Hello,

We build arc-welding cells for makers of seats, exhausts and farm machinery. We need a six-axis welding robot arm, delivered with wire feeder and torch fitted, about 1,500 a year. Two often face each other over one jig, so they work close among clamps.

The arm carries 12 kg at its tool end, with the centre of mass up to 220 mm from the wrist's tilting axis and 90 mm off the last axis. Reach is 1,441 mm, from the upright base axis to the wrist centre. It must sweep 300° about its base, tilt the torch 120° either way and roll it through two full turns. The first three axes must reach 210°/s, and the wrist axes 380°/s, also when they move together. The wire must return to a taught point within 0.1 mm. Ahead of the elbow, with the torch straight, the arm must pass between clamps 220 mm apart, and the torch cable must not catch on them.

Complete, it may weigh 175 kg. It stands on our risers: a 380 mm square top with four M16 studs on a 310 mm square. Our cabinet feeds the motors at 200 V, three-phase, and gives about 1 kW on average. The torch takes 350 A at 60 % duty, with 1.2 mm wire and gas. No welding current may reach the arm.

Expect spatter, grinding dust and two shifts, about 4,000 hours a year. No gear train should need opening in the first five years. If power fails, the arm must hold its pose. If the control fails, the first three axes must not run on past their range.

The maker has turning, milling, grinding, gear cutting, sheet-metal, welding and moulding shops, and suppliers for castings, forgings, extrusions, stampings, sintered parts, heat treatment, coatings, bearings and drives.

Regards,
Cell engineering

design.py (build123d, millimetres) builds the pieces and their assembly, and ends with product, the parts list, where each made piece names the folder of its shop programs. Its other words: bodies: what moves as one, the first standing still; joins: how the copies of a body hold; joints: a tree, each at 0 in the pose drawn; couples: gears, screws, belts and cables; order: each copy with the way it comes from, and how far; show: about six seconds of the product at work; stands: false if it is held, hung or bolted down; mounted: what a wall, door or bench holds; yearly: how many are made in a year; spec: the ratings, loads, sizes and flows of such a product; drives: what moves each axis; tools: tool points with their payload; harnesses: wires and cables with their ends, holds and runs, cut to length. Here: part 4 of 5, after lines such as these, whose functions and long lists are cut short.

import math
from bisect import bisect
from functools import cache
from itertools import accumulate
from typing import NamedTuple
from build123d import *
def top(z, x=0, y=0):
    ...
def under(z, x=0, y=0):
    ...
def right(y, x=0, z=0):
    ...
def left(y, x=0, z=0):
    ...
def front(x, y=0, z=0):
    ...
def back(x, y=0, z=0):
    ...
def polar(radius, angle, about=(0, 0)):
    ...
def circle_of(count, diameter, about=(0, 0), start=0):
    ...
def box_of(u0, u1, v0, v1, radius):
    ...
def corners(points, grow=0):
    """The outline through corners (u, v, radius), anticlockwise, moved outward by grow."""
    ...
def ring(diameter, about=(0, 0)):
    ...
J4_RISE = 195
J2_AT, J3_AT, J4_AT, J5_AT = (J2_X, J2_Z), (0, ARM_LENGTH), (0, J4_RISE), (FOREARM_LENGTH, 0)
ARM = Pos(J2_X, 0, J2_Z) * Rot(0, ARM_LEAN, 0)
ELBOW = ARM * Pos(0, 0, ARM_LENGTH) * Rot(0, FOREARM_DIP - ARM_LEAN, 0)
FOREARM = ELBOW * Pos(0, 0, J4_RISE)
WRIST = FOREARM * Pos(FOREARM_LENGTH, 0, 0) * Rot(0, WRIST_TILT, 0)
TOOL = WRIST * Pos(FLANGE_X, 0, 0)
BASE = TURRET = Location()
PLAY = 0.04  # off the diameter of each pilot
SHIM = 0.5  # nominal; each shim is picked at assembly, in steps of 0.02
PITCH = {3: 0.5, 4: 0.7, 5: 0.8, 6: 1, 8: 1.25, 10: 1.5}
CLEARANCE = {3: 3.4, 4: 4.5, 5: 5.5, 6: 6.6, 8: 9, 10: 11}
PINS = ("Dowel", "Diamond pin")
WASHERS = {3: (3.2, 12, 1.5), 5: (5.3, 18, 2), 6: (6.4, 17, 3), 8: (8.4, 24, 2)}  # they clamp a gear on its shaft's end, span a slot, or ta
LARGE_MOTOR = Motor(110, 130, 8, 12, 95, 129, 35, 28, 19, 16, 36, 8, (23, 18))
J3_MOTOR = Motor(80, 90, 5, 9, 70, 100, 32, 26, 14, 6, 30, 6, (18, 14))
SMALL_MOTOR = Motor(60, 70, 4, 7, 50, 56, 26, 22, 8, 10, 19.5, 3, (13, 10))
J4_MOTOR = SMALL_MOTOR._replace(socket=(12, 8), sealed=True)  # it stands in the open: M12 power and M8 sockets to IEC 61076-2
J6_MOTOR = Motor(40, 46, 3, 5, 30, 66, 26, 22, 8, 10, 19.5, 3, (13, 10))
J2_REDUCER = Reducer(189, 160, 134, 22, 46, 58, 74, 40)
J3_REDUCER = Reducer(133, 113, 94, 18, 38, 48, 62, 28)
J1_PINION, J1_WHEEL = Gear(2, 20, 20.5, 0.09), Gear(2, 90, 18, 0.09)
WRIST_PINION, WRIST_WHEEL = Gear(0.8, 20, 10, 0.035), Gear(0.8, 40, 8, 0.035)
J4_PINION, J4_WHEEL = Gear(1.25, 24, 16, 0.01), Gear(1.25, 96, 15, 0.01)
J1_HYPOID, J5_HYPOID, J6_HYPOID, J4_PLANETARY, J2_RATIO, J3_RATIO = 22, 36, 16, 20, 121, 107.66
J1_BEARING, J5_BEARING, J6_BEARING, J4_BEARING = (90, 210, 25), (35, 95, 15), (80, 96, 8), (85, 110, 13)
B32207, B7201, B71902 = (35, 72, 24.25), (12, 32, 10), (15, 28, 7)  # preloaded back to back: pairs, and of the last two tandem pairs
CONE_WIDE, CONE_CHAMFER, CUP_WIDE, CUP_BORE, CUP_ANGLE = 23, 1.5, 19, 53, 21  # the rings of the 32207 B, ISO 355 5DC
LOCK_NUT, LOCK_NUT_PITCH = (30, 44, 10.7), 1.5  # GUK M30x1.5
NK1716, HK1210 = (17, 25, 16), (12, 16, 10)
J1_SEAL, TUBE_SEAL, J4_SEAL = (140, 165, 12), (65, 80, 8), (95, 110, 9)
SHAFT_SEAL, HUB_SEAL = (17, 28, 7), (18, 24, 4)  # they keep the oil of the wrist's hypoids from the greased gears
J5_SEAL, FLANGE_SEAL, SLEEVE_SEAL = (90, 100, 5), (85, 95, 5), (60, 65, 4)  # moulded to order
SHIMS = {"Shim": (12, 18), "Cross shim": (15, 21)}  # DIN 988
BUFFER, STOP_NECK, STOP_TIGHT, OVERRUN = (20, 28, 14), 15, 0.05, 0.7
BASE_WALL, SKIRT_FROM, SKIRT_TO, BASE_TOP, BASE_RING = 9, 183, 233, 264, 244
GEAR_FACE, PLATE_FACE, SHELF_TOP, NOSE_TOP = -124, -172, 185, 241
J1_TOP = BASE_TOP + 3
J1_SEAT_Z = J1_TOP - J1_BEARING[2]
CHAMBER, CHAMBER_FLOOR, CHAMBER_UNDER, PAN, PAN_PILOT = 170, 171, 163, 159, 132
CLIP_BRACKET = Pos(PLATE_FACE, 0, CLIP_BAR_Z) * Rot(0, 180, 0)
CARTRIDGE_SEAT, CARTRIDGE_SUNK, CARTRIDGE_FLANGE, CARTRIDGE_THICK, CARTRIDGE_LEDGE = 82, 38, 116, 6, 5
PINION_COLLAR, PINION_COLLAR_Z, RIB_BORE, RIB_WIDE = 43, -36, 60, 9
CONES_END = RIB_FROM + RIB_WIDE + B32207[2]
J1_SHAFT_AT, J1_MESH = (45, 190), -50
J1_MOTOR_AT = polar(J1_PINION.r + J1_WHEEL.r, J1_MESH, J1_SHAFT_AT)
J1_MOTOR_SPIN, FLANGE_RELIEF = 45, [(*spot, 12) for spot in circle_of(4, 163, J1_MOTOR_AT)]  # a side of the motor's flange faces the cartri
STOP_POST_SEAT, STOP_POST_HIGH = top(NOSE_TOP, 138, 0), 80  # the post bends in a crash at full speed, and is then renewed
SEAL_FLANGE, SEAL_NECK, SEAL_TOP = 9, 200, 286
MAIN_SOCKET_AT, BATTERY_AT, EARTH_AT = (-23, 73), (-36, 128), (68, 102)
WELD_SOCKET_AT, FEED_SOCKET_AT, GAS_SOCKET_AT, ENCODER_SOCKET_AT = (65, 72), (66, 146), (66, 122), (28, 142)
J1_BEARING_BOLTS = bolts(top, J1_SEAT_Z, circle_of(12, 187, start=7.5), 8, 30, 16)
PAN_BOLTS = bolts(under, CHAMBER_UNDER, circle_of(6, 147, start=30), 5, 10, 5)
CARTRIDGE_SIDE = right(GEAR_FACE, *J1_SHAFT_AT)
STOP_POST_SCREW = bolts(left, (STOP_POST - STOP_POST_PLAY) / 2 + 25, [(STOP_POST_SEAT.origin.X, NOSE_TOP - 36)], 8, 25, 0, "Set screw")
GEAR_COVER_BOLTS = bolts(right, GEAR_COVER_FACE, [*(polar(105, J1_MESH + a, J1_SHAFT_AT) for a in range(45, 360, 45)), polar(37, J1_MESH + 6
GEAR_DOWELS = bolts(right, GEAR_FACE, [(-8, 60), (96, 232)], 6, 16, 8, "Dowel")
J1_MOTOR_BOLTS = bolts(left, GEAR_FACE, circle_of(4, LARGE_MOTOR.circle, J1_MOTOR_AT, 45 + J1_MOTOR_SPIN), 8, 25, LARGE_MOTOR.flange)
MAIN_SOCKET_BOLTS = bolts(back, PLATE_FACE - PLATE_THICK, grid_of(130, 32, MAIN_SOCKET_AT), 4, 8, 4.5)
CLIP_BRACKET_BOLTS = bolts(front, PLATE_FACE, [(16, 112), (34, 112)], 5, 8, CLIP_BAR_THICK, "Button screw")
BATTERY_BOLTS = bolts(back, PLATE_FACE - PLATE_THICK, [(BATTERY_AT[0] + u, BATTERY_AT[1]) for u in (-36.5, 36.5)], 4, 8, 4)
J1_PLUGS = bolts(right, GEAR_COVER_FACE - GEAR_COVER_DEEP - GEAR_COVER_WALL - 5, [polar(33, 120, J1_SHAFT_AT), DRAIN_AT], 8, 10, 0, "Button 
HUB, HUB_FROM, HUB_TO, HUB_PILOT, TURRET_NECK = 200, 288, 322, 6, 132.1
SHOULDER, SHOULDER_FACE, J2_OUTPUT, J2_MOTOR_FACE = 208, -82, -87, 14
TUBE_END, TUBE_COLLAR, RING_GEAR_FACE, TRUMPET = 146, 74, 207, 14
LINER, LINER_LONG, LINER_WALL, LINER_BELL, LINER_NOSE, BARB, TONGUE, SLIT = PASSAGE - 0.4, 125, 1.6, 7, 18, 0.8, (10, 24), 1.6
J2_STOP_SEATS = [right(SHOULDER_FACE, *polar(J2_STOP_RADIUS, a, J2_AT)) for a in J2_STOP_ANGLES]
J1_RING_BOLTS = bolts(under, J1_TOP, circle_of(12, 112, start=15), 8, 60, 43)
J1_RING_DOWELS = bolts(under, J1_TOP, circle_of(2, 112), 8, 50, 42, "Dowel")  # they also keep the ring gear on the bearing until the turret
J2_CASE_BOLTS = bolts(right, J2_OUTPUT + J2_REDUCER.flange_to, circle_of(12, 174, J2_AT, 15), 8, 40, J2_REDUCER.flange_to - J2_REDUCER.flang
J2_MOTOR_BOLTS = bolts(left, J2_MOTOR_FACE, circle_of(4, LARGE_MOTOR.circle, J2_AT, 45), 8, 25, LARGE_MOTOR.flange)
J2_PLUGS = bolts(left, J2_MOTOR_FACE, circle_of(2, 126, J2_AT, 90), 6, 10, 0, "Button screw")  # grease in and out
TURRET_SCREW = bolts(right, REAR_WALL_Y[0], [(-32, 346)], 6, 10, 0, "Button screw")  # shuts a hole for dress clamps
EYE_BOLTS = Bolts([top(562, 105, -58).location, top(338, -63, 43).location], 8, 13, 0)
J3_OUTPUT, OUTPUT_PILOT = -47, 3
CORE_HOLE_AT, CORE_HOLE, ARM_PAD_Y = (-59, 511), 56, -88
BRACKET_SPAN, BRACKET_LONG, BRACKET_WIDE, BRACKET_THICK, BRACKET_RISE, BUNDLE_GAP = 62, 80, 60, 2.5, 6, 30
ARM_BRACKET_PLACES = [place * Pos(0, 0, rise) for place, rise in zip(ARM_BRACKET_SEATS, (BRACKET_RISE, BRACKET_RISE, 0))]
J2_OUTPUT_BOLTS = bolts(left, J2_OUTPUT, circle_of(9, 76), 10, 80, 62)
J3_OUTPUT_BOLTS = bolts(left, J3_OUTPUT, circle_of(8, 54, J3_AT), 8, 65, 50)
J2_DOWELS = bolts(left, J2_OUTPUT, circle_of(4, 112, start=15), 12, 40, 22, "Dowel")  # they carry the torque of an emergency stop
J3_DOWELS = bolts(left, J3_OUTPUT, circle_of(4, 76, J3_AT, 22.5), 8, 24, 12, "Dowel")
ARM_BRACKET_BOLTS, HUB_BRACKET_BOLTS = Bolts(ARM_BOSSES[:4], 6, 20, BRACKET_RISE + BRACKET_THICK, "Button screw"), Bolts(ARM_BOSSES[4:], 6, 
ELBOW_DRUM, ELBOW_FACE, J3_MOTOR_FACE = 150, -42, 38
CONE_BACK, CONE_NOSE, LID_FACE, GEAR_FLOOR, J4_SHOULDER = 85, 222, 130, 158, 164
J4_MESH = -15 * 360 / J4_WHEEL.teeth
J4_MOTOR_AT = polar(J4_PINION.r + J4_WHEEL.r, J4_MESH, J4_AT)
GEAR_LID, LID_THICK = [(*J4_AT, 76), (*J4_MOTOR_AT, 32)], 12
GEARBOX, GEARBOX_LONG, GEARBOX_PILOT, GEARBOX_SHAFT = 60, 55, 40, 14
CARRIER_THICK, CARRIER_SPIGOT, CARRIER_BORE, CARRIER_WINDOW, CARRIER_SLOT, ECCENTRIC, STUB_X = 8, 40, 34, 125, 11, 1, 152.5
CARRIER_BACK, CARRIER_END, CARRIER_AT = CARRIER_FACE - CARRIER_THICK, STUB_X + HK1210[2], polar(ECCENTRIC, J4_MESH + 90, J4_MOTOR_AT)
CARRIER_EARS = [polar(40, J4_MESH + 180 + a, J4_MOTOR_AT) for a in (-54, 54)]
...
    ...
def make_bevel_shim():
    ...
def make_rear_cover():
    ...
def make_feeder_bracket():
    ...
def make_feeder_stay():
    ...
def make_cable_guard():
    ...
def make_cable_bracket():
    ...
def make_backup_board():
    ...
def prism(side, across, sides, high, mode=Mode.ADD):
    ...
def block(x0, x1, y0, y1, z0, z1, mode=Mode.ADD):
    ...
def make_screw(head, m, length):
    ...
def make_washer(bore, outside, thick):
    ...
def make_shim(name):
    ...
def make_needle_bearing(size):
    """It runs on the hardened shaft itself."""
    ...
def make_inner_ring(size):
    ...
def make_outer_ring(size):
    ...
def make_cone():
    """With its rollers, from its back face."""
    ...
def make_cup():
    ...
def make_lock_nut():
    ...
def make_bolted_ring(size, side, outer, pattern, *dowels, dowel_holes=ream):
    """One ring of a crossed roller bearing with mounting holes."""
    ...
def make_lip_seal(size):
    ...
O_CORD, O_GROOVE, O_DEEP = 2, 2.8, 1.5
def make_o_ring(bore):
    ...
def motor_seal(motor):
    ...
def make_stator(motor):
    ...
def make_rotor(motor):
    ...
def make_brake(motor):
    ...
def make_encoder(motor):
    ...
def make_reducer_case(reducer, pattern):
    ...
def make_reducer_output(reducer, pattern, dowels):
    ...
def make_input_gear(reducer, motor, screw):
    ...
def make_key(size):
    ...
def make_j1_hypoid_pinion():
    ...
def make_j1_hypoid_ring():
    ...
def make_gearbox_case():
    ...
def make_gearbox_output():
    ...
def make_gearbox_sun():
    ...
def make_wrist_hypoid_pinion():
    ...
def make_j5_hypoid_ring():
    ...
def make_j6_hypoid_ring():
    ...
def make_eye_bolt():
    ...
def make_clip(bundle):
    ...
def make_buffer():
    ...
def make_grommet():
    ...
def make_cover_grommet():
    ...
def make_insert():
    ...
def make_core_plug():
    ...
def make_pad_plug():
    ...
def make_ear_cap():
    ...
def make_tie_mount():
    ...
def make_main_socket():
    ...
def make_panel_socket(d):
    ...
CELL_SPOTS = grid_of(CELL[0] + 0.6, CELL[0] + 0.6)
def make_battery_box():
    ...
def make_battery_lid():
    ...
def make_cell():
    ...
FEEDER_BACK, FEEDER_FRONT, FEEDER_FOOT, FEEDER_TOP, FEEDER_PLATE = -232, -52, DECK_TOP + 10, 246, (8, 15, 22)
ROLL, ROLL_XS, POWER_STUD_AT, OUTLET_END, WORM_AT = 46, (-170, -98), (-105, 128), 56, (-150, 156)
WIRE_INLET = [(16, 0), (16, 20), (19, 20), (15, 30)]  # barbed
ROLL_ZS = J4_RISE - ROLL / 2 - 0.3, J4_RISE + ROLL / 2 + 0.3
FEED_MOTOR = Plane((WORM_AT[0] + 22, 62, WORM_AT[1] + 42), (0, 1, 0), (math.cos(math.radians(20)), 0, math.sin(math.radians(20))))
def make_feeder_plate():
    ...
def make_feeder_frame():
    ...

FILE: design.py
def make_feeder_rolls():
    """Two pairs of grooved rolls, with the wire that they pinch."""
    with BuildPart() as piece:
        for x in ROLL_XS:
            for z in ROLL_ZS:
                turn([(10, 0), (ROLL, 0), (ROLL, 7), (ROLL - 0.6, 8), (ROLL, 9), (ROLL, 18), (10, 18)], right(FEEDER_PLATE[0], x, z))
        boss(front(FEEDER_BACK, *J4_AT), 1.6, FEEDER_FRONT - FEEDER_BACK)
    return piece.part


def make_feeder_gearbox():
    with BuildPart() as piece:
        turn([(0, 0), (70, 0), (70, 14), (84, 14), (84, 60), (50, 66), (50, 69), (0, 69)], left(FEEDER_PLATE[2], *WORM_AT), 2)
        barrel([(30, -50), (40, -14), (68, -8), (68, 0)], FEED_MOTOR)
        for angle in (0, 180, 270):
            barrel([(12, 14), (12, 56), (7, 56), (7, 60)], left(FEEDER_PLATE[2], *polar(44, angle, WORM_AT)))  # screws of its lid
        boss(FEED_MOTOR, 66, 60, Mode.SUBTRACT)
    return piece.part


def make_feeder_motor():
    with BuildPart() as piece:
        barrel([(66, 0), (66, 88), (72, 88), (72, 132), (58, 146)], FEED_MOTOR)
    return piece.part


def make_feeder_outlet():
    with BuildPart() as piece:
        barrel([(30, FEEDER_FRONT), (30, FEEDER_FRONT + 16), (24, FEEDER_FRONT + 16), (24, OUTLET_END)], front(0, *J4_AT))
        block(FEEDER_FRONT, FEEDER_FRONT + 5, -27, 0, POWER_STUD_AT[1] - 12, J4_RISE)  # current bar
        block(POWER_STUD_AT[0] - 12, FEEDER_FRONT, -27, -22, POWER_STUD_AT[1] - 12, POWER_STUD_AT[1] + 12)
        boss(right(-27, *POWER_STUD_AT), 10, 14)  # M10 stud; it comes with the nut that clamps the lugs
        boss(front(FEEDER_FRONT, *J4_AT), 3, OUTLET_END - FEEDER_FRONT, Mode.SUBTRACT)
        boss(left(0, *J4_AT), 2.5, 13, Mode.SUBTRACT)  # gas port
    return piece.part


STUD_CAP = POWER_STUD_AT[0] - 16.5, POWER_STUD_AT[0] + 17


def bar_jacket():
    """The part of the feeder's frame that is moulded round the current bar, against dust between it and the earthed clips; it leaves the lug's place bare."""
    wall, low, high = 2, POWER_STUD_AT[1] - 12, POWER_STUD_AT[1] + 12
    with BuildPart() as piece:
        block(FEEDER_FRONT, FEEDER_FRONT + 5 + wall, -27 - wall, wall, low - wall, J4_RISE + wall)
        block(FEEDER_FRONT - wall, FEEDER_FRONT, -27 - wall, -16, low - wall, J4_RISE + wall)
        block(STUD_CAP[1] + 0.2, FEEDER_FRONT, -27 - wall, -22, low - wall, high + wall)
        boss(front(FEEDER_FRONT, *J4_AT), 31, 16, Mode.SUBTRACT)
        add(make_feeder_outlet(), mode=Mode.SUBTRACT)
    return piece.part


def make_stud_cap():
    """Slips over lug, nut and stud once the lead is bolted on, and pinches the bar; the lead leaves by the open top."""
    x, z = POWER_STUD_AT
    with BuildPart() as piece:
        block(*STUD_CAP, -48, -22, z - 15.5, z + 20)
        block(x - 15, x + 15, -46.5, -21, z - 14, z + 21, Mode.SUBTRACT)
        add(make_feeder_outlet(), mode=Mode.SUBTRACT)
    return piece.part


VALVE_X, VALVE_Y = (-178, -142), (APRON_Y + DECK_THICK, APRON_Y + DECK_THICK + 30)


def make_gas_valve():
    with BuildPart() as piece:
        pad(top(30), corners(box_of(*VALVE_X, *VALVE_Y, 3)), 34)
        pad(top(4), corners(box_of(*VALVE_X, *VALVE_Y, 5), -3), 26)
        tap(VALVE_BOLTS, through=8)
    return piece.part


SLEEVE_FROM, SLEEVE_STRAIGHT, SLEEVE_RADIUS, SLEEVE_BEND, SLEEVE_BORE = FEEDER_BACK - 4, 40, 220, 56, 6


def make_conduit_sleeve():
    with BuildPart() as piece:
        barrel([(32, 0), (34, SLEEVE_STRAIGHT)], back(SLEEVE_FROM, *J4_AT))
        bend = Axis((SLEEVE_FROM - SLEEVE_STRAIGHT, 0, J4_RISE - SLEEVE_RADIUS), (0, -1, 0))
        root = back(SLEEVE_FROM - SLEEVE_STRAIGHT, *J4_AT)
        add(Solid.make_loft([(root * ring(34 - 3 * k)).rotate(bend, SLEEVE_BEND * k / 5) for k in range(6)]))
        revolve(Face(root * ring(SLEEVE_BORE)), bend, SLEEVE_BEND + 1, mode=Mode.SUBTRACT)
        hole(root, SLEEVE_BORE, SLEEVE_STRAIGHT)
        barrel([(d - 0.4, x) for d, x in WIRE_INLET], back(FEEDER_BACK, *J4_AT), Mode.SUBTRACT)
    return piece.part


# The torch, from the flange
TORCH_BODY, SENSOR_FROM, SENSOR_TO = (56, 100), 168, 240
SWIVEL, TORCH_WAY = [(20, TORCH_BODY[1]), (20, 122), (28, 122), (28, 130)], 4  # the inlet's journal and collar, the way of wire and gas


def make_torch_inlet():
    with BuildPart() as piece:
        barrel([(20, TORCH_INLET), (20, COLLAR_TO), (25, COLLAR_TO + 2), (25, TORCH_BODY[1]), *SWIVEL], front(0))
        hole(back(0), TORCH_WAY, SENSOR_FROM)
    return piece.part


def make_inlet_collar():
    """The torch cable's insulated coupling; it grips the cable's end."""
    with BuildPart() as piece:
        turn(sleeve(0, COLLAR, COLLAR_FROM, COLLAR_TO), front(0), 1)
        boss(left(-COLLAR / 2 - TORQUE_WALL, COLLAR_PIN_X), COLLAR_PIN, COLLAR + 2 * TORQUE_WALL)
        hole(back(0), TORCH_WAY, COLLAR_TO)
        hole(front(COLLAR_TO), 20, COLLAR_TO - TORCH_INLET)
    return piece.part


def make_torch_body():
    with BuildPart() as piece:
        turn(sleeve(TORCH_WAY, TORCH_BODY[0], TORCH_BODY[1], SENSOR_FROM), front(0), 2)
        for spot in circle_of(8, TORCH_BODY[0], start=22.5):
            boss(front(TORCH_BODY[1], *spot), 8, SENSOR_FROM - TORCH_BODY[1] - 8, Mode.SUBTRACT)
        barrel([(d + 2 * PLAY, x) for d, x in SWIVEL], front(0), Mode.SUBTRACT)
    return piece.part


def make_torch_holder():
    with BuildPart() as piece:
        pad(top(TORCH_SEAT), corners(box_of(110, SENSOR_FROM, -19, 19, 4)), 36)
        boss(front(TORCH_BODY[1]), TORCH_BODY[0], SENSOR_FROM, Mode.SUBTRACT)
        tap(TORCH_BOLTS, through=12)
        ream(TORCH_DOWELS)
    return piece.part


def make_shock_sensor():
    with BuildPart() as piece:
        barrel([(61, SENSOR_FROM), (61, 200), (50, 204), (50, 212), (58, 215), (56, SENSOR_TO)], front(0))
        hole(back(0), TORCH_WAY, SENSOR_TO)
    return piece.part


def make_torch_neck():
    with BuildPart() as piece:
        prism(front(SENSOR_TO), 44, 12, 32)
        barrel([(36, SENSOR_TO + 32), (28, NECK_FROM)], front(0))
        barrel([(27, -10), (27, 0)], Plane(NOZZLE))
        for d, mode in ((20, Mode.ADD), (TORCH_WAY, Mode.SUBTRACT)):
            barrel([(d, SENSOR_TO), (d, NECK_FROM + NECK_STRAIGHT)], front(0), mode)
            revolve(Face(front(NECK_FROM + NECK_STRAIGHT) * ring(d)), Axis((NECK_FROM + NECK_STRAIGHT, 0, -NECK_RADIUS), (0, 1, 0)), NECK_BEND, mode=mode)
            barrel([(d, -NECK_TAIL), (d, 0)], Plane(NOZZLE), mode)
    return piece.part


def make_nozzle():
    return turned([(19, 0), (24, 0), (24, NOZZLE_LONG - 30), (18, NOZZLE_LONG), (15, NOZZLE_LONG), (19, NOZZLE_LONG - 30)])


def make_diffuser():
    with BuildPart() as piece:
        turn([(TORCH_WAY, 0), (19, 0), (19, 30), (13, 34), (13, NOZZLE_LONG - 36), (TORCH_WAY, NOZZLE_LONG - 36)])
        for side in (right(10, 0, 46), back(10, 0, 46)):
            boss(side, 2, 20, Mode.SUBTRACT)
    return piece.part


def make_contact_tip():
    """With the end of the wire."""
    return turned([(0, NOZZLE_LONG - 36), (8, NOZZLE_LONG - 36), (8, NOZZLE_LONG - 6), (4, NOZZLE_LONG + 1), (1.2, NOZZLE_LONG + 1), (1.2, NOZZLE_LONG + STICK_OUT), (0, NOZZLE_LONG + STICK_OUT)], 0)


# ---------------------------------------------------------------- Places

def at(link, side, angle=0):
    return link * side.location * Rot(0, 0, angle)


def up(z):
    return Pos(0, 0, z)


def gap_toward(mesh, gear):
    return mesh + 180 + 180 / gear.teeth


J1_SHAFT = at(BASE, CARTRIDGE_SIDE, J1_MESH)
J4_SHAFT = ELBOW * J4_GEARBOX * Rot(0, 0, gap_toward(J4_MESH, J4_PINION))
WRIST_SHAFTS = [FOREARM * place for place in SHAFT_PLACES]
CROSS = at(WRIST, right(0))
M1, M2, M3 = at(BASE, right(GEAR_FACE, *J1_MOTOR_AT), J1_MOTOR_SPIN), at(TURRET, right(J2_MOTOR_FACE, *J2_AT), 180), at(ELBOW, right(J3_MOTOR_FACE), 180)
M4, M5, M6 = ELBOW * J4_GEARBOX * up(-GEARBOX_LONG), at(FOREARM, front(FOREARM_END, *J5_MOTOR_AT)), at(FOREARM, front(FOREARM_END, *J6_MOTOR_AT))
R1, R5, R6 = (motor * Rot(0, 0, gap_toward(mesh, gear)) for motor, mesh, gear in ((M1, J1_MESH - J1_MOTOR_SPIN, J1_PINION), (M5, J5_MESH, WRIST_PINION), (M6, J6_MESH, WRIST_PINION)))
J2_CASE, J3_CASE, J2_FLANGE, J3_FLANGE = left(J2_OUTPUT, *J2_AT), left(J3_OUTPUT), left(J2_OUTPUT), left(J3_OUTPUT, *J3_AT)
J1_RINGS, J5_OUTER, J5_INNER = top(J1_SEAT_Z), left(J5_SEAT_Y, *J5_AT), left(J5_SEAT_Y)
J4_RINGS = [at(FOREARM, front(J4_SHOULDER + x)) for x in (0, J4_SPAN - J4_BEARING[2])]
PINION_RINGS = [J1_SHAFT * up(PINION_COLLAR_Z), J1_SHAFT * up(CONES_END) * Rot(180, 0, 0)]
SHAFT_RINGS = [shaft * up(z - THRUST_END) for shaft in WRIST_SHAFTS for z in (0, B7201[2])]
HUB_RINGS = [CROSS * up(z + step) for z in (PINION_SHOULDER, -HUB_END - TANDEM) for step in (0, B71902[2])]
STOPS = [(at(BASE, STOP_POST_SEAT), POST), *((at(TURRET, side), BUTTON) for side in J2_STOP_SEATS), (at(ELBOW, J3_STOP_SEAT), ELBOW_STOP)]
ENTRIES = [at(TURRET, J2_ENTRY), at(ELBOW, J3_ENTRY)]
BATTERY = at(BASE, back(PLATE_BACK, *BATTERY_AT))

CLIPS = [(bundle, link * place) for link, clips in ((BASE, BASE_CLIPS), (TURRET, TURRET_CLIPS), (ELBOW, ELBOW_CLIPS), (FOREARM, FOREARM_CLIPS)) for bundle, place in clips]
SPACERS = [link * stack.places[0] * up(CLIP_BAND) for link, stack in ((TURRET, TURRET_STACK), (ELBOW, DECK_STACK))]
CLIPS += [(bundle, place * up(rise)) for bundle, rise in ((MEDIUM_CLIP, -CLIP_BAND), (LINE_CLIP, CLIP_SPACER)) for place in SPACERS]

# Screws and dowels: the body that they move with, their frame, their patterns.
# Screws in metal go in with thread locker, which also seals the plugs and the holes that reach a gear chamber; the chambers' flat joints have liquid gasket. Neither is drawn
FASTENERS = [
    ("base", BASE, [*BASE_TAPS, GEAR_DOWELS, GEAR_COVER_BOLTS, J1_MOTOR_BOLTS, MAIN_SOCKET_BOLTS, BATTERY_BOLTS, BATTERY_LID_BOLTS, BOARD_BOLTS, EARTH_BOLT, J1_PLUGS, BASE_CLIP_BOLTS, CLIP_BRACKET_BOLTS, STOP_POST_SCREW]),
    ("turret", TURRET, [J1_RING_BOLTS, J1_RING_DOWELS, J2_CASE_BOLTS, J2_MOTOR_BOLTS, J2_PLUGS, TURRET_SCREW, J2_COVER_BOLTS, TURRET_CLIP_BOLTS, TURRET_STACK]),
    ("lower arm", ARM, [J2_OUTPUT_BOLTS, J3_OUTPUT_BOLTS, J2_DOWELS, J3_DOWELS, *ARM_BACK_TAPS]),
    ("elbow", ELBOW, [J3_CASE_BOLTS, J3_MOTOR_BOLTS, J3_PLUGS, NOSE_BOLTS, LID_BOLTS, LID_DOWELS, GEARBOX_BOLTS, J4_MOTOR_BOLTS, REAR_COVER_BOLTS, GUIDE_BOLTS, DECK_BOLTS, J4_PLUG,
                      J3_COVER_BOLTS, SIDE_COVER_BOLTS, FEEDER_BOLTS, VALVE_BOLTS, GUARD_BOLTS, ELBOW_CLIP_BOLTS, DECK_STACK, LID_CLIP_BOLTS, CARRIER_BOLTS, J4_VENT, NOSE_PLUG, STAY_BOLTS, STAY_TOP_BOLT, GUARD_SCREWS]),
    ("forearm", FOREARM, [SPINDLE_BOLTS, J4_WHEEL_BOLTS, CASE_BOLTS, FOREARM_COVER_BOLTS, J5_MOTOR_BOLTS, J6_MOTOR_BOLTS, WRIST_INNER_BOLTS, WRIST_OUTER_BOLTS, WRIST_DOWELS,
                          J5_BEARING_BOLTS, CAP_BOLTS, WRIST_PLUGS, CASE_PLUGS, CASE_DOWELS, FOREARM_TAPS, FOREARM_CLIP_BOLTS]),
    ("wrist", WRIST, [J5_RING_BOLTS, J5_RING_DOWELS, HUB_BOLTS, HUB_DOWELS, CLAMP_BOLTS, TILT_PLUGS, TORQUE_BOLTS]), ("flange", WRIST, [BEVEL_BOLTS, FLANGE_BOLTS, FLANGE_DOWEL]),
    ("flange", TOOL, [DISC_BOLTS, DISC_DOWEL, TORCH_BRACKET_BOLTS, TORCH_BRACKET_DOWELS, TORCH_BOLTS, TORCH_DOWELS]),
    ("J1 rotor", R1, [J1_PINION_SCREW]), ("J2 rotor", M2, [J2_INPUT_SCREW]), ("J3 rotor", M3, [J3_INPUT_SCREW]),
    ("J5 rotor", R5, [J5_PINION_SCREW]), ("J6 rotor", R6, [J6_PINION_SCREW]), ("J5 shaft", WRIST_SHAFTS[0], [J5_WHEEL_SCREW]), ("J6 shaft", WRIST_SHAFTS[1], [J6_WHEEL_SCREW]), ("cross shaft", CROSS, [J6_RING_SCREW])]
# The second pin of a locating pair is a diamond pin, pressed in with its lands square to the line between the two, so that the holes' distance may scatter
PIN_PAIRS = [GEAR_DOWELS, LID_DOWELS, CASE_DOWELS, WRIST_DOWELS, HUB_DOWELS, TORCH_BRACKET_DOWELS, TORCH_DOWELS]


def members(b):
    """(size, place) of each screw or pin of a pattern."""
    if not any(b is pair for pair in PIN_PAIRS):
        return [((b.head, b.m, b.length), place) for place in b.places]
    first, second = b.places
    return [((b.head, b.m, b.length), first), (("Diamond pin", b.m, b.length), Plane(second.position, first.position - second.position, Plane(second).z_dir).location)]


def fitted(head, m, length):
    """(body, pattern, place) of each screw of one size."""
    return [(owner, b, link * place * up(b.grip - length * (head in PINS))) for owner, link, patterns in FASTENERS for b in patterns for size, place in members(b) if size == (head, m, length)]


def screws(*size):
    return [place * make_screw(*size) for _, _, place in fitted(*size)]

if __name__ == "__main__":
    assembly = Compound(children=[
        BASE * make_base(),  # Base-1
        at(BASE, J1_RINGS) * make_bolted_ring(J1_BEARING, J1_RINGS, True, J1_BEARING_BOLTS),  # J1 bearing outer-1
        at(TURRET, J1_RINGS) * make_bolted_ring(J1_BEARING, J1_RINGS, False, J1_RING_BOLTS, J1_RING_DOWELS),  # J1 bearing inner-1
        at(BASE, top(BASE_TOP)) * make_seal_ring(),  # Seal ring-1
        at(BASE, top(SEAL_TOP - J1_SEAL[2])) * make_lip_seal(J1_SEAL),  # J1 seal-1
        at(TURRET, top(J1_TOP - HUB_PILOT)) * make_cable_tube(),  # Cable tube-1
        *[place * make_cable_liner() for place in (at(TURRET, top(TUBE_END), 90), at(FOREARM, front(SPINDLE_END - LINER_LONG), 90))],  # Cable liner
        at(TURRET, top(J1_TOP)) * make_seal_sleeve(),  # Seal sleeve-1
        at(TURRET, J1_RINGS) * make_j1_hypoid_ring(),  # J1 hypoid ring-1
        at(TURRET, J1_RINGS) * up(-SHIM) * make_j1_ring_shim(),  # J1 ring shim-1
        at(BASE, under(CHAMBER_UNDER)) * make_gear_pan(),  # Gear pan-1
        *[place * make_lip_seal(TUBE_SEAL) for place in (at(BASE, top(CHAMBER_UNDER - PAN_BOLTS.grip)), at(ELBOW, front(LID_FACE - LID_THICK, *J4_AT)))],  # Tube seal
        J1_SHAFT * make_j1_hypoid_pinion(),  # J1 hypoid pinion-1
        *[place * make_cone() for place in PINION_RINGS],  # Pinion bearing inner
        *[place * make_cup() for place in PINION_RINGS],  # Pinion bearing outer
        PINION_RINGS[0] * up(CONE_WIDE) * make_j1_inner_spacer(),  # J1 inner spacer-1
        at(BASE, CARTRIDGE_SIDE) * make_pinion_cartridge(),  # Pinion cartridge-1
        at(BASE, CARTRIDGE_SIDE) * up(CARTRIDGE_LEDGE) * make_cartridge_shim(),  # Cartridge shim-1
        BASE * make_gear_plate(),  # Gear plate-1
        J1_SHAFT * make_j1_wheel(),  # J1 wheel-1
        J1_SHAFT * up(J1_WHEEL_HUB) * make_lock_nut(),  # Lock nut-1
        R1 * up(LARGE_MOTOR.collar) * make_j1_pinion(),  # J1 pinion-1
        R1 * up(LARGE_MOTOR.reach + SHORT) * make_washer(*WASHERS[8]),  # Washer M8-1
        BASE * make_gear_cover(),  # Gear cover-1
        *[place * make_stator(LARGE_MOTOR) for place in (M1, M2)],  # Large stator
        *[place * make_rotor(LARGE_MOTOR) for place in (R1, M2)],  # Large rotor
        *[place * make_brake(LARGE_MOTOR) for place in (M1, M2)],  # Large brake
        *[place * make_encoder(LARGE_MOTOR) for place in (M1, M2)],  # Large encoder
        BASE * make_motor_hood(),  # Motor hood-1
        BASE * make_connector_plate(),  # Connector plate-1
        at(BASE, back(PLATE_BACK, *MAIN_SOCKET_AT)) * make_main_socket(),  # Main socket-1
        at(BASE, back(PLATE_BACK, *WELD_SOCKET_AT)) * make_panel_socket(PLATE_THREADS[0][1]),  # Welding socket-1
        at(BASE, back(PLATE_BACK, *FEED_SOCKET_AT)) * make_panel_socket(PLATE_THREADS[1][1]),  # Feeder socket-1
        at(BASE, back(PLATE_BACK, *GAS_SOCKET_AT)) * make_panel_socket(PLATE_THREADS[2][1]),  # Gas socket-1
        at(BASE, back(PLATE_BACK, *ENCODER_SOCKET_AT)) * make_panel_socket(PLATE_THREADS[3][1]),  # Encoder socket-1
        BASE * CLIP_BRACKET * make_clip_bracket(),  # Clip bracket-1
        BASE * EARTH_BOLT.places[0] * make_washer(5.3, 10, EARTH_BOLT.grip),  # Earth washer-1
        BATTERY * make_battery_box(),  # Battery box-1
        BATTERY * make_battery_lid(),  # Battery lid-1
        *[BATTERY * Pos(*spot, 4 - CELL[1] / 2) * Rot(180 * k, 0, 0) * up(-CELL[1] / 2) * make_cell() for k, spot in enumerate(CELL_SPOTS)],  # Cell
        at(BASE, front(BOARD_X, *BATTERY_AT)) * make_backup_board(),  # Backup board-1
        at(BASE, STOP_POST_SEAT) * make_stop_post(),  # Stop post-1
        *[at(TURRET, side) * make_stop_button() for side in J2_STOP_SEATS],  # Stop button
        at(ELBOW, J3_STOP_SEAT) * make_elbow_stop(),  # Elbow stop-1
        *[place * up(pin[-1][1] - STOP_NECK) * make_buffer() for place, pin in STOPS],  # Buffer
        *[place * make_clip(bundle) for bundle, place in CLIPS if bundle == LARGE_CLIP],  # Large clip
        *[place * make_clip(bundle) for bundle, place in CLIPS if bundle == MEDIUM_CLIP],  # Medium clip
        *[place * make_clip(bundle) for bundle, place in CLIPS if bundle == LINE_CLIP],  # Line clip
        *[place * make_washer(CLEARANCE[5], 10, CLIP_SPACER) for place in SPACERS],  # Clip spacer
        *[place * make_clip(bundle) for bundle, place in CLIPS if bundle == SMALL_CLIP],  # Small clip
        J1_SHAFT * make_key(J1_KEY),  # Key 8x7-1
        CROSS * make_key(CROSS_KEY),  # Key 5x5-1
        *[shaft * make_key(WRIST_KEY) for shaft in WRIST_SHAFTS],  # Key 4x4
        TURRET * make_turret(),  # Turret-1
        *[TURRET * place * Rot(0, 0, angle) * make_eye_bolt() for place, angle in zip(EYE_BOLTS.places, (100, 55))],  # Eye bolt
        at(TURRET, J2_CASE) * make_reducer_case(J2_REDUCER, J2_CASE_BOLTS.seen_from(J2_CASE)),  # J2 reducer case-1
        at(ARM, J2_FLANGE) * make_reducer_output(J2_REDUCER, J2_OUTPUT_BOLTS.seen_from(J2_FLANGE), J2_DOWELS.seen_from(J2_FLANGE)),  # J2 reducer output-1
        M2 * make_input_gear(J2_REDUCER, LARGE_MOTOR, J2_INPUT_SCREW),  # J2 input gear-1
        at(TURRET, J2_CASE) * up(J2_REDUCER.flange_to + 6) * make_o_ring(J2_REDUCER.pilot - 2 * O_DEEP),  # J2 case O-ring-1
        *[place * up(O_CORD / 2 - O_DEEP) * make_o_ring(motor_seal(LARGE_MOTOR)) for place in (M1, M2)],  # Large motor O-ring
        TURRET * make_j2_cover(),  # J2 cover-1
        TURRET * make_j2_gasket(),  # J2 gasket-1
        *[place * make_cover_grommet() for place in ENTRIES],  # Cover grommet
        ARM * make_lower_arm(),  # Lower arm-1
        at(ARM, left(ARM_PAD_Y - 2, *CORE_HOLE_AT)) * make_core_plug(),  # Core plug-1
        *[ARM * place * make_cable_bracket() for place in ARM_BRACKET_PLACES],  # Cable bracket
        *[ARM * place * make_washer(CLEARANCE[6], 14, BRACKET_RISE) for place in ARM_BRACKET_BOLTS.places],  # Standoff
        ELBOW * make_elbow_housing(),  # Elbow housing-1
        at(ELBOW, J3_CASE) * make_reducer_case(J3_REDUCER, J3_CASE_BOLTS.seen_from(J3_CASE)),  # J3 reducer case-1
        at(ARM, J3_FLANGE) * make_reducer_output(J3_REDUCER, J3_OUTPUT_BOLTS.seen_from(J3_FLANGE), J3_DOWELS.seen_from(J3_FLANGE)),  # J3 reducer output-1
        M3 * make_input_gear(J3_REDUCER, J3_MOTOR, J3_INPUT_SCREW),  # J3 input gear-1
        at(ELBOW, J3_CASE) * up(J3_REDUCER.flange_to + 6) * make_o_ring(J3_REDUCER.pilot - 2 * O_DEEP),  # J3 case O-ring-1
        M3 * up(O_CORD / 2 - O_DEEP) * make_o_ring(motor_seal(J3_MOTOR)),  # J3 motor O-ring-1
        M3 * make_stator(J3_MOTOR),  # J3 stator-1
        M3 * make_rotor(J3_MOTOR),  # J3 rotor-1
        M3 * make_brake(J3_MOTOR),  # J3 brake-1
        M3 * make_encoder(J3_MOTOR),  # J3 encoder-1
        ELBOW * make_j3_cover(),  # J3 cover-1
        ELBOW * make_j3_gasket(),  # J3 gasket-1
        ELBOW * make_side_cover(),  # Side cover-1
        ELBOW * make_rear_cover(),  # Rear cover-1
        ELBOW * make_guide_tube(),  # Guide tube-1
        ELBOW * GUARD * make_cable_guard(),  # Cable guard-1
        at(ELBOW * GUARD, TIE_MOUNT_SEAT) * make_tie_mount(),  # Tie mount-1
        at(ELBOW, PAD_PLUG_SEAT) * make_pad_plug(),  # Pad plug-1
        *[place * make_inner_ring(J4_BEARING) for place in J4_RINGS],  # J4 bearing inner
        *[place * make_outer_ring(J4_BEARING) for place in J4_RINGS],  # J4 bearing outer
        J4_RINGS[0] * up(J4_BEARING[2]) * make_inner_spacer(),  # Inner spacer-1
        J4_RINGS[0] * up(J4_BEARING[2]) * make_outer_spacer(),  # Outer spacer-1
        J4_RINGS[0] * make_spindle(),  # Spindle-1
        at(ELBOW, front(CONE_NOSE, *J4_AT)) * make_nose_ring(),  # Nose ring-1
        at(ELBOW, front(CONE_NOSE + NOSE_RING_THICK - J4_SEAL[2], *J4_AT)) * make_lip_seal(J4_SEAL),  # J4 seal-1
        at(FOREARM, front(J4_GEAR_X)) * make_j4_wheel(),  # J4 wheel-1
        ELBOW * make_gear_lid(),  # Gear lid-1
        ELBOW * J4_GEARBOX * make_gearbox_case(),  # Gearbox case-1
        J4_SHAFT * make_gearbox_output(),  # Gearbox output-1
        M4 * make_gearbox_sun(),  # Gearbox sun-1
        J4_SHAFT * up(GEARBOX_COLLAR) * make_j4_pinion(),  # J4 pinion-1
        ELBOW * make_pinion_carrier(),  # Pinion carrier-1
        at(ELBOW, front(STUB_X, *J4_MOTOR_AT)) * make_needle_bearing(HK1210),  # Carrier bearing-1
        *[at(ELBOW, back(CARRIER_BACK, *spot)) * make_washer(*WASHERS[6]) for spot in CARRIER_EARS],  # Washer M6
        M4 * make_stator(J4_MOTOR),  # J4 stator-1
        M4 * make_rotor(J4_MOTOR),  # J4 rotor-1
        M4 * make_brake(J4_MOTOR),  # J4 brake-1
        M4 * make_encoder(J4_MOTOR),  # J4 encoder-1
        M5 * make_stator(SMALL_MOTOR),  # Small stator-1
        R5 * make_rotor(SMALL_MOTOR),  # Small rotor-1
        M5 * make_brake(SMALL_MOTOR),  # Small brake-1
        M5 * make_encoder(SMALL_MOTOR),  # Small encoder-1
        *[place * up(O_CORD / 2 - O_DEEP) * make_o_ring(motor_seal(SMALL_MOTOR)) for place in (M4, M5)],  # Small motor O-ring
        M6 * up(O_CORD / 2 - O_DEEP) * make_o_ring(motor_seal(J6_MOTOR)),  # J6 motor O-ring-1
        M6 * make_stator(J6_MOTOR),  # J6 stator-1
        R6 * make_rotor(J6_MOTOR),  # J6 rotor-1
        M6 * make_brake(J6_MOTOR),  # J6 brake-1
        M6 * make_encoder(J6_MOTOR),  # J6 encoder-1
        FOREARM * make_forearm(),  # Forearm-1
        at(FOREARM, front(BAY_END, *GROMMET_AT)) * make_grommet(),  # Grommet-1
        FOREARM * make_forearm_cover(),  # Forearm cover-1
        FOREARM * make_cover_gasket(),  # Cover gasket-1
        FOREARM * make_case_gasket(),  # Case gasket-1
        FOREARM * make_gear_case(),  # Gear case-1
        *[place * up(SMALL_MOTOR.collar) * make_wrist_pinion() for place in (R5, R6)],  # Wrist pinion
        *[place * up(SMALL_MOTOR.reach + SHORT) * make_washer(*WASHERS[3]) for place in (R5, R6)],  # Washer M3
        *[shaft * up(WRIST_WHEEL_LONG) * Rot(180, 0, 0) * make_wrist_wheel() for shaft in WRIST_SHAFTS],  # Wrist wheel
        *[place * make_washer(*WASHERS[5]) for place in (*(shaft * up(WRIST_WHEEL_LONG) for shaft in WRIST_SHAFTS), CROSS * up(SHORT - CROSS_SHAFT_END))],  # Washer M5
        *[shaft * up(-THRUST_END - SHIM) * make_shim("Shim") for shaft in WRIST_SHAFTS],  # Shim
        *[shaft * make_keeper_ring() for shaft in WRIST_SHAFTS],  # Keeper ring
        *[shaft * up(-NEEDLE_END) * make_needle_bearing(NK1716) for shaft in WRIST_SHAFTS],  # Needle bearing
        *[shaft * up(SHAFT_SEAL[2] - SHAFT_SEAL_END) * Rot(180, 0, 0) * make_lip_seal(SHAFT_SEAL) for shaft in WRIST_SHAFTS],  # Shaft seal
        *[place * make_inner_ring(B7201) for place in SHAFT_RINGS],  # Shaft bearing inner
        *[place * make_outer_ring(B7201) for place in SHAFT_RINGS],  # Shaft bearing outer
        WRIST_SHAFTS[0] * make_wrist_hypoid_pinion(),  # J5 hypoid pinion-1
        WRIST_SHAFTS[1] * make_wrist_hypoid_pinion(),  # J6 hypoid pinion-1
        FOREARM * make_wrist_housing(),  # Wrist housing-1
        at(FOREARM, right(CAP_FACE, *J5_AT)) * make_wrist_cap(),  # Wrist cap-1
        at(FOREARM, J5_OUTER) * make_bolted_ring(J5_BEARING, J5_OUTER, True, J5_BEARING_BOLTS),  # J5 bearing outer-1
        at(WRIST, J5_INNER) * make_bolted_ring(J5_BEARING, J5_INNER, False, J5_RING_BOLTS, J5_RING_DOWELS, dowel_holes=clock),  # J5 bearing inner-1
        at(WRIST, right(J5_SEAT_Y)) * make_j5_hypoid_ring(),  # J5 hypoid ring-1
        at(WRIST, right(J5_SEAT_Y)) * make_j5_ring_shim(),  # J5 ring shim-1
        at(FOREARM, left(WRIST_INNER, *J5_AT)) * make_lip_seal(J5_SEAL),  # J5 seal-1
        at(WRIST, right(EAR_FACE)) * make_j5_hub(),  # J5 hub-1
        *[place * make_inner_ring(B71902) for place in HUB_RINGS],  # Hub bearing inner
        *[place * make_outer_ring(B71902) for place in HUB_RINGS],  # Hub bearing outer
        HUB_RINGS[0] * up(TANDEM) * make_shaft_spacer(),  # Shaft spacer-1
        at(WRIST, right(EAR_FACE)) * up(HUB_SEAL_Z) * make_lip_seal(HUB_SEAL),  # Hub seal-1
        *[CROSS * up(z) * make_shim("Cross shim") for z in (PINION_SHOULDER - SHIM, -HUB_END)],  # Cross shim
        CROSS * make_cross_shaft(),  # Cross shaft-1
        CROSS * make_j6_hypoid_ring(),  # J6 hypoid ring-1
        WRIST * make_tilting_body(),  # Tilting body-1
        at(WRIST, EAR_CAP_SEAT) * make_ear_cap(),  # Ear cap-1
        at(WRIST, front(SLEEVE_SEAL_X)) * make_lip_seal(SLEEVE_SEAL),  # Sleeve seal-1
        at(WRIST, front(0)) * make_bevel_ring(),  # Bevel ring-1
        at(WRIST, front(J6_SEAT_X - SHIM)) * make_bevel_shim(),  # Bevel shim-1
        at(WRIST, front(J6_SEAT_X)) * make_inner_ring(J6_BEARING),  # J6 bearing inner-1
        at(WRIST, front(J6_SEAT_X)) * make_outer_ring(J6_BEARING),  # J6 bearing outer-1
        at(WRIST, front(0)) * make_tool_flange(),  # Tool flange-1
        WRIST * make_clamp_plate(),  # Clamp plate-1
        at(WRIST, front(TILT_FACE + CLAMP_THICK - FLANGE_SEAL[2])) * make_lip_seal(FLANGE_SEAL),  # Flange seal-1
        at(TOOL, front(0)) * make_insulator(),  # Insulator-1
        *[TOOL * place * make_insert() for place in INSERTS.places],  # Insert
        at(TOOL, front(0)) * make_torch_disc(),  # Torch disc-1
        TOOL * make_torch_bracket(),  # Torch bracket-1
        TOOL * make_torch_holder(),  # Torch holder-1
        TOOL * make_torch_body(),  # Torch body-1
        TOOL * make_torch_inlet(),  # Torch inlet-1
        TOOL * make_inlet_collar(),  # Inlet collar-1
        WRIST * make_torque_tube(),  # Torque tube-1
        TOOL * make_shock_sensor(),  # Shock sensor-1
        TOOL * make_torch_neck(),  # Torch neck-1
        TOOL * NOZZLE * make_diffuser(),  # Gas diffuser-1
        TOOL * NOZZLE * make_contact_tip(),  # Contact tip-1
        TOOL * NOZZLE * make_nozzle(),  # Nozzle-1
        ELBOW * make_feeder_bracket(),  # Feeder bracket-1
        ELBOW * make_feeder_stay(),  # Feeder stay-1
        ELBOW * make_feeder_plate(),  # Feeder plate-1
        ELBOW * make_feeder_frame(),  # Feeder frame-1
        ELBOW * make_feeder_rolls(),  # Feeder rolls-1
        ELBOW * make_feeder_gearbox(),  # Feeder gear head-1
        ELBOW * make_feeder_motor(),  # Feeder motor-1
        ELBOW * make_feeder_outlet(),  # Feeder outlet-1
        ELBOW * make_stud_cap(),  # Stud cap-1
        ELBOW * make_conduit_sleeve(),  # Conduit sleeve-1
        ELBOW * make_gas_valve(),  # Gas valve-1
        *screws("Button screw", 3, 6),  # Button screw M3x6
        *screws("Button screw", 3, 8),  # Button screw M3x8
        *screws("Button screw", 3, 10),  # Button screw M3x10
        *screws("Button screw", 4, 8),  # Button screw M4x8
        *screws("Button screw", 4, 10),  # Button screw M4x10
        *screws("Button screw", 4, 12),  # Button screw M4x12
        *screws("Button screw", 5, 8),  # Button screw M5x8
        *screws("Button screw", 5, 10),  # Button screw M5x10
        *screws("Button screw", 5, 12),  # Button screw M5x12
        *screws("Button screw", 6, 10),  # Button screw M6x10
        *screws("Button screw", 6, 12),  # Button screw M6x12
        *screws("Button screw", 6, 16),  # Button screw M6x16
        *screws("Button screw", 6, 20),  # Button screw M6x20
        *screws("Button screw", 8, 10),  # Button screw M8x10
        *screws("Button screw", 8, 16),  # Button screw M8x16
        *screws("Diamond pin", 4, 12),  # Diamond pin 4x12
        *screws("Diamond pin", 6, 16),  # Diamond pin 6x16
        *screws("Dowel", 3, 10),  # Dowel 3x10
        *screws("Dowel", 4, 12),  # Dowel 4x12
        *screws("Dowel", 5, 28),  # Dowel 5x28
        *screws("Dowel", 6, 16),  # Dowel 6x16
        *screws("Dowel", 8, 24),  # Dowel 8x24
        *screws("Dowel", 8, 50),  # Dowel 8x50
        *screws("Dowel", 12, 40),  # Dowel 12x40
        *screws("Screw", 3, 12),  # Screw M3x12
        *screws("Screw", 4, 8),  # Screw M4x8
        *screws("Screw", 4, 10),  # Screw M4x10
        *screws("Screw", 4, 12),  # Screw M4x12
        *screws("Screw", 4, 16),  # Screw M4x16
        *screws("Screw", 4, 25),  # Screw M4x25
        *screws("Screw", 5, 10),  # Screw M5x10
        *screws("Screw", 5, 12),  # Screw M5x12

        *screws("Screw", 5, 20),  # Screw M5x20
        *screws("Screw", 5, 25),  # Screw M5x25
        *screws("Screw", 5, 30),  # Screw M5x30
        *screws("Screw", 5, 35),  # Screw M5x35
        *screws("Screw", 5, 40),  # Screw M5x40
        *screws("Screw", 6, 12),  # Screw M6x12
        *screws("Screw", 6, 20),  # Screw M6x20
        *screws("Screw", 6, 25),  # Screw M6x25
        *screws("Screw", 6, 30),  # Screw M6x30
        *screws("Screw", 8, 20),  # Screw M8x20
        *screws("Screw", 8, 25),  # Screw M8x25
        *screws("Screw", 8, 30),  # Screw M8x30
        *screws("Screw", 8, 40),  # Screw M8x40
        *screws("Screw", 8, 60),  # Screw M8x60
        *screws("Screw", 8, 65),  # Screw M8x65
        *screws("Screw", 10, 80),  # Screw M10x80
        *screws("Set screw", 5, 4),  # Set screw M5x4
        *screws("Set screw", 6, 6),  # Set screw M6x6
        *screws("Set screw", 8, 25),  # Set screw M8x25
    ])


# ---------------------------------------------------------------- Product

def spot_on(link, *point):
    return [round(v, 3) for v in (link * Pos(*point or (0, 0, 0))).position]


def way_on(link, *way):
    return [round(v, 6) for v in ((link * Pos(*way)).position - link.position).normalized()]


def screw_name(head, m, length):
    return f"{head} {'' if head in PINS else 'M'}{m}x{length}"


SCREW_SIZES = sorted({size for _, _, patterns in FASTENERS for b in patterns for size, _ in members(b)})
SCREW_COPIES = [(f"{screw_name(*size)}-{k}", owner, b) for size in SCREW_SIZES for k, (owner, b, _) in enumerate(fitted(*size), 1)]
STANDARDS = {"Screw": "ISO4762 M", "Button screw": "ISO7380 M", "Set screw": "ISO4026 M", "Dowel": "ISO2338 ",
             "Diamond pin": "hardened diamond locating pin, shank p6, head e8, "}


def copies(names):
    """Copies from a list of names; one without a number is the first."""
    return [name if name.rpartition("-")[2].isdigit() else f"{name}-1" for name in names.split(", ")]


def made(names, material, finish):
    return {name: {"folder": name.lower().replace(" ", "_"), "material": material, "finish": finish} for name in names.split(", ")}


def bought(sold_as, *parts):
    """The parts of one unit: (name, finish, grams, any lists of its threads, from female or male)."""
    return {name: {"bought": sold_as, "finish": finish, "grams": grams, **({"threads": [t for group in threads for t in group]} if threads else {})} for name, finish, grams, *threads in parts}


def female(b, deep):
    return [{"male": False, "d": b.m, "pitch": PITCH[b.m], "from": spot_on(p), "to": spot_on(p, 0, 0, -deep)} for p in b.places]


def male(d, pitch, long, end=0):
    return [{"male": True, "d": d, "pitch": pitch, "from": [0, 0, end], "to": [0, 0, end - long]}]


def servo(name, motor, rating, grams):
    return bought(f"AC servo motor {rating} with shaft seal, 24 V spring brake and absolute encoder", (f"{name} stator", "black paint", round(0.56 * grams)),
                  (f"{name} rotor", "steel", round(0.24 * grams), female(end_screw(motor.reach, motor.end_m, 0, 0), 2.5 * motor.end_m)),
                  (f"{name} brake", "black paint", round(0.16 * grams)), (f"{name} encoder", "#c0181e plastic", round(0.04 * grams)))


def bearing(name, sold_as, grams, inner=0.4):
    return bought(sold_as, (f"{name} bearing inner", "steel", round(inner * grams)), (f"{name} bearing outer", "steel", round((1 - inner) * grams)))


def rubber(name, sold_as):
    return {name: {"bought": sold_as, "material": "rubber NBR", "finish": "black rubber"}}


def steel(name, sold_as, finish="steel"):
    return {name: {"bought": sold_as, "material": "steel", "finish": finish}}


def sized(size):
    return "x".join(map(str, size))


WHITE, BLACK = "#f2f2ee paint", "#1e1f22 paint"
PIECES = {
    **made("Base", "cast iron", BLACK),
    **made("Turret, Lower arm, Elbow housing, Forearm, Forearm cover, Gear case", "aluminium A356", WHITE),
    **made("Gear cover, Wrist housing, Tilting body", "aluminium A356", BLACK),
    **made("J2 cover, J3 cover", "ABS V0", "#f2f2ee plastic"), **made("Side cover", "ABS V0", "#26282e plastic"),
    **made("Seal ring, Gear plate, Nose ring, Wrist cap, Clamp plate", "aluminium 6061-T6", BLACK),
    **made("Gear pan, Gear lid, Pinion carrier, Torch disc, Torch bracket", "aluminium 6061-T6", "aluminium"),
    **made("Cable tube, Seal sleeve, Keeper ring, Inner spacer, Outer spacer, Shaft spacer, J1 inner spacer, Pinion cartridge", "steel C45", "steel"),
    **made("Stop post, Stop button, Elbow stop", "steel C45", "blackened steel"), **made("J1 ring shim, Cartridge shim, J5 ring shim, Bevel shim", "steel DC01", "steel"),
    **made("Spindle, J5 hub, Tool flange", "alloy steel 42CrMo4", "blackened steel"), **made("J4 wheel, Bevel ring", "alloy steel 42CrMo4", "steel"),
    **made("J1 wheel, J1 pinion, J4 pinion, Wrist wheel, Wrist pinion, Cross shaft", "case-hardening steel 16MnCr5", "steel"),
    **made("Motor hood, Connector plate, Rear cover, Cable bracket, Cable guard, Clip bracket", "mild steel S235", BLACK), **made("Feeder bracket, Feeder stay", "mild steel S235", "#d8d8d0 paint"),
    **made("Cable liner, Guide tube", "acetal (POM)", "black plastic"), **made("Torque tube", "PA6 V0", "black plastic"),
    **made("J2 gasket, J3 gasket, Case gasket", "foam", "black rubber"), **made("Cover gasket", "rubber NBR", "black rubber"),
    **made("Insulator", "phenolic laminate", "black plastic"), **made("Backup board", "FR4", "green plastic"),
    **servo("Large", LARGE_MOTOR, "200 V 2 kW, 6.4 Nm to 3000 rpm, 5000 rpm at most,", 8200), **servo("J3", J3_MOTOR, "200 V 1 kW, 3.2 Nm to 3000 rpm, 5000 rpm at most,", 3800),
    **servo("J4", J4_MOTOR, "200 V 350 W 0.65 Nm 6000 rpm, IP67, M12 power and M8 encoder sockets,", 1400),
    **servo("Small", SMALL_MOTOR, "200 V 350 W 0.65 Nm 6000 rpm", 1400), **servo("J6", J6_MOTOR, "200 V 200 W 0.48 Nm 6000 rpm", 750),
    **bought(f"hypoid reducer gear set {J1_HYPOID}:1, lapped pair, offset 45", ("J1 hypoid ring", "steel", 3500), ("J1 hypoid pinion", "steel", 940, male(LOCK_NUT[0], LOCK_NUT_PITCH, J1_SHAFT_END - J1_WHEEL_HUB + 1, J1_SHAFT_END))),
    **bought("self-locking slotted nut GUK M30x1.5", ("Lock nut", "zinc steel", 52, [{"male": False, "d": LOCK_NUT[0], "pitch": LOCK_NUT_PITCH, "from": [0, 0, 0], "to": [0, 0, LOCK_NUT[2]]}])),
    **bought(f"cycloidal reducer size 80, {J2_RATIO}:1, through-bolted and dowelled, with main bearings and output seal", ("J2 reducer case", "blackened steel", 3500), ("J2 reducer output", "steel", 5800), ("J2 input gear", "steel", 320)),
    **bought(f"cycloidal reducer size 25, {J3_RATIO}:1, through-bolted and dowelled, with main bearings and output seal", ("J3 reducer case", "blackened steel", 1450), ("J3 reducer output", "steel", 2350), ("J3 input gear", "steel", 140)),
    **bought(f"planetary gearbox size 60, {J4_PLANETARY}:1, backlash under 3 arcmin, shaft with hardened end journal", ("Gearbox case", "black paint", 560, female(GEARBOX_BOLTS.seen_from(J4_GEARBOX), 12), female(J4_MOTOR_BOLTS.seen_from(J4_GEARBOX), 12)),
             ("Gearbox output", "steel", 235), ("Gearbox sun", "steel", 45)),
    **bought(f"hypoid reducer gear set {J5_HYPOID}:1, lapped pair, offset 20", ("J5 hypoid ring", "steel", 190), ("J5 hypoid pinion", "steel", 190, female(J5_WHEEL_SCREW, J5_WHEEL_SCREW.depth))),
    **bought(f"hypoid reducer gear set {J6_HYPOID}:1, lapped pair, offset 20", ("J6 hypoid ring", "steel", 180), ("J6 hypoid pinion", "steel", 190, female(J6_WHEEL_SCREW, J6_WHEEL_SCREW.depth))),
    **bearing("J1", f"crossed roller bearing RU148 {sized(J1_BEARING)}, with two dowel holes", 4900), **bearing("J4", f"angular contact bearing 71817 {sized(J4_BEARING)}", 270),
    **bearing("J5", f"sealed crossed roller bearing CRBFV3515AD {sized(J5_BEARING)}, with a dowel slot and a dowel hole", 620), **bearing("J6", f"crossed roller bearing RA8008 {sized(J6_BEARING)}", 110),
    **bearing("Pinion", f"taper roller bearing 32207 B {sized(B32207)}", 440, 0.64), **bearing("Shaft", f"angular contact bearing 7201 B {sized(B7201)}, matched for light preload", 36),
    **bearing("Hub", f"angular contact bearing 71902 AC {sized(B71902)}, matched for sets", 15),
    **bought(f"needle roller bearing NK 17/16 {sized(NK1716)}", ("Needle bearing", "steel", 24)), **bought(f"drawn cup needle bearing HK 1210 {sized(HK1210)}", ("Carrier bearing", "steel", 5)),
    **{k: v for name, size in (("J1", J1_SEAL), ("Tube", TUBE_SEAL), ("J4", J4_SEAL), ("J5", J5_SEAL), ("Flange", FLANGE_SEAL), ("Sleeve", SLEEVE_SEAL), ("Shaft", SHAFT_SEAL), ("Hub", HUB_SEAL))
       for k, v in rubber(f"{name} seal", f"radial lip seal {sized(size)} NBR").items()},
    **{f"{name} O-ring": {"bought": f"ORING {bore:g}x{O_CORD}"} for name, bore in (("J2 case", J2_REDUCER.pilot - 2 * O_DEEP), ("J3 case", J3_REDUCER.pilot - 2 * O_DEEP), ("Large motor", motor_seal(LARGE_MOTOR)), ("J3 motor", motor_seal(J3_MOTOR)),
                                                                                   ("Small motor", motor_seal(SMALL_MOTOR)), ("J6 motor", motor_seal(J6_MOTOR)))},
    **rubber("Core plug", f"blanking plug {CORE_HOLE}"), **rubber("Conduit sleeve", "bend relief sleeve for wire conduit"), **rubber("Grommet", f"split sealing grommet for a hole of {GROMMET}"),
    **rubber("Cover grommet", f"slit slide-in grommet for a notch of {HARNESS_HOLE}, cables of 10 to 12"), **rubber("Pad plug", f"blanking plug {PAD_PLUG}"),
    **rubber("Ear cap", f"sealing end cap {sized(EAR_CAP)}, NBR on a steel cup"),
    **bought("self-adhesive cable tie mount 19x19", ("Tie mount", "#c8cacc plastic", 1)),
    "Buffer": {"bought": f"polyurethane buffer bush {sized(BUFFER)}, 95 Shore A", "material": "TPU", "finish": "black rubber"},
    **bought("steel threaded insert M5 in M8, 8 long", ("Insert", "zinc steel", 2, male(INSERTS.m, PITCH[INSERTS.m], INSERTS.length), female(end_screw(0, DISC_BOLTS.m, 0, 0), INSERTS.length))),
    **{f"Washer M{m}": {"bought": f"large washer {sized(size)}", "material": "steel", "finish": "steel"} for m, size in WASHERS.items()},
    **steel("Key 8x7", "parallel key DIN 6885 B 8x7x14"), **steel("Key 5x5", "parallel key DIN 6885 B 5x5x12"), **steel("Key 4x4", "parallel key DIN 6885 B 4x4x16"),
    **steel("Standoff", f"spacer sleeve 6.6x14x{BRACKET_RISE}", "blackened steel"), **steel("Clip spacer", f"spacer sleeve 5.5x10x{CLIP_SPACER}", "blackened steel"),
    **{k: v for name, size in SHIMS.items() for k, v in steel(name, f"shim ring DIN 988 {sized(size)}x{SHIM}").items()}, "Earth washer": {"bought": "ISO7089 M5"},
    **{k: v for name, bundle in CLIP_SIZES.items() for k, v in steel(f"{name} clip", f"lined P-clip DIN 3016, {bundle} mm", "blackened steel").items()},
    **bought("eye bolt DIN 580 M8", ("Eye bolt", "zinc steel", 60, male(EYE_BOLTS.m, PITCH[EYE_BOLTS.m], EYE_BOLTS.length))),
    **bought("modular heavy-duty bulkhead socket 24 B, 250 V, 12 poles of 40 A and 24 of 10 A", ("Main socket", "grey paint", 380)),
    **bought("screened round panel socket M25, 32 poles, 60 V 2 A", ("Encoder socket", "chrome", 60, male(*PLATE_THREADS[3][1:], 8))),
    **bought("insulated welding panel socket 70-95, 400 A", ("Welding socket", "#b01820 plastic", 120, male(*PLATE_THREADS[0][1:], 8))),
    **bought("round panel socket M16, 8 poles, 60 V 7 A", ("Feeder socket", "chrome", 35, male(*PLATE_THREADS[1][1:], 8))),
    **bought("bulkhead gas coupling for 6 mm hose", ("Gas socket", "brass", 25, male(*PLATE_THREADS[2][1:], 8))),
    **bought("panel battery holder for 4 C cells, with spring contacts", ("Battery box", "black plastic", 90, *(female(b.seen_from(BATTERY), 6) for b in (BOARD_BOLTS, BATTERY_LID_BOLTS)))),
    **bought("lid of the battery holder, with contact bridges", ("Battery lid", "black plastic", 30)), **bought("alkaline cell LR14 1.5 V", ("Cell", "steel", 68)),
    **bought("four-roll feeder unit for MIG welding robots, 24 V 80 W", ("Feeder plate", "#a81c28 plastic", 480, female(FEEDER_BOLTS, 9), female(STAY_TOP_BOLT, 9)), ("Feeder frame", "#24272e plastic", 1300), ("Feeder rolls", "blackened steel", 840),
             ("Feeder gear head", "aluminium", 950), ("Feeder motor", "black paint", 1700), ("Feeder outlet", "brass", 560)),
    **bought("slip-on PVC cap for an M10 stud and its lug, open at the top", ("Stud cap", "black plastic", 8)),
    **bought("solenoid gas valve 24 V 6 W", ("Gas valve", "zinc steel", 210, female(VALVE_BOLTS, 8))),
    **bought("air-cooled robot MIG torch 350 A with shock sensor, and endless swivel inlet with slip rings", ("Torch holder", "black plastic", 110, female(TORCH_BOLTS, 12)), ("Torch body", "aluminium", 420), ("Torch inlet", "brass", 140),
             ("Inlet collar", "black plastic", 45), ("Shock sensor", "#20222c plastic", 450), ("Torch neck", "chrome", 620), ("Gas diffuser", "brass", 80), ("Contact tip", "copper", 15), ("Nozzle", "nickel silver", 120)),
    **{screw_name(head, m, length): {"bought": f"{STANDARDS[head]}{m}x{length}", "finish": "blackened steel"} for head, m, length in SCREW_SIZES}}
PIECES["Keeper ring"]["threads"] = male(KEEPER_THREAD, KEEPER_PITCH, KEEPER_GRIP)
PIECES["Wrist housing"]["threads"] = [{"male": False, "d": KEEPER_THREAD, "pitch": KEEPER_PITCH, "from": spot_on(p), "to": spot_on(p, 0, 0, -KEEPER_TAPPED)} for p in SHAFT_PLACES]

ALL_INSERTS = ", ".join(f"Insert-{k + 1}" for k in range(len(DISC_SPOTS)))
BODIES = {
    "base": "Base",
    "turret": "Turret, J1 bearing inner, Cable tube, Seal sleeve, J1 hypoid ring, Eye bolt-1, Eye bolt-2, J2 reducer case, J2 case O-ring, Large stator-2, Large brake-2, Large encoder-2, Large motor O-ring-2, J2 cover, "
              "Large clip-2, Medium clip-3, Clip spacer, Line clip-2, J1 ring shim, Cable liner, J2 gasket, Cover grommet, Stop button-1, Stop button-2, Buffer-2, Buffer-3",
    "lower arm": "Lower arm, J2 reducer output, J3 reducer output, Core plug, Cable bracket-1, Cable bracket-2, Cable bracket-3, Standoff-1, Standoff-2, Standoff-3, Standoff-4",
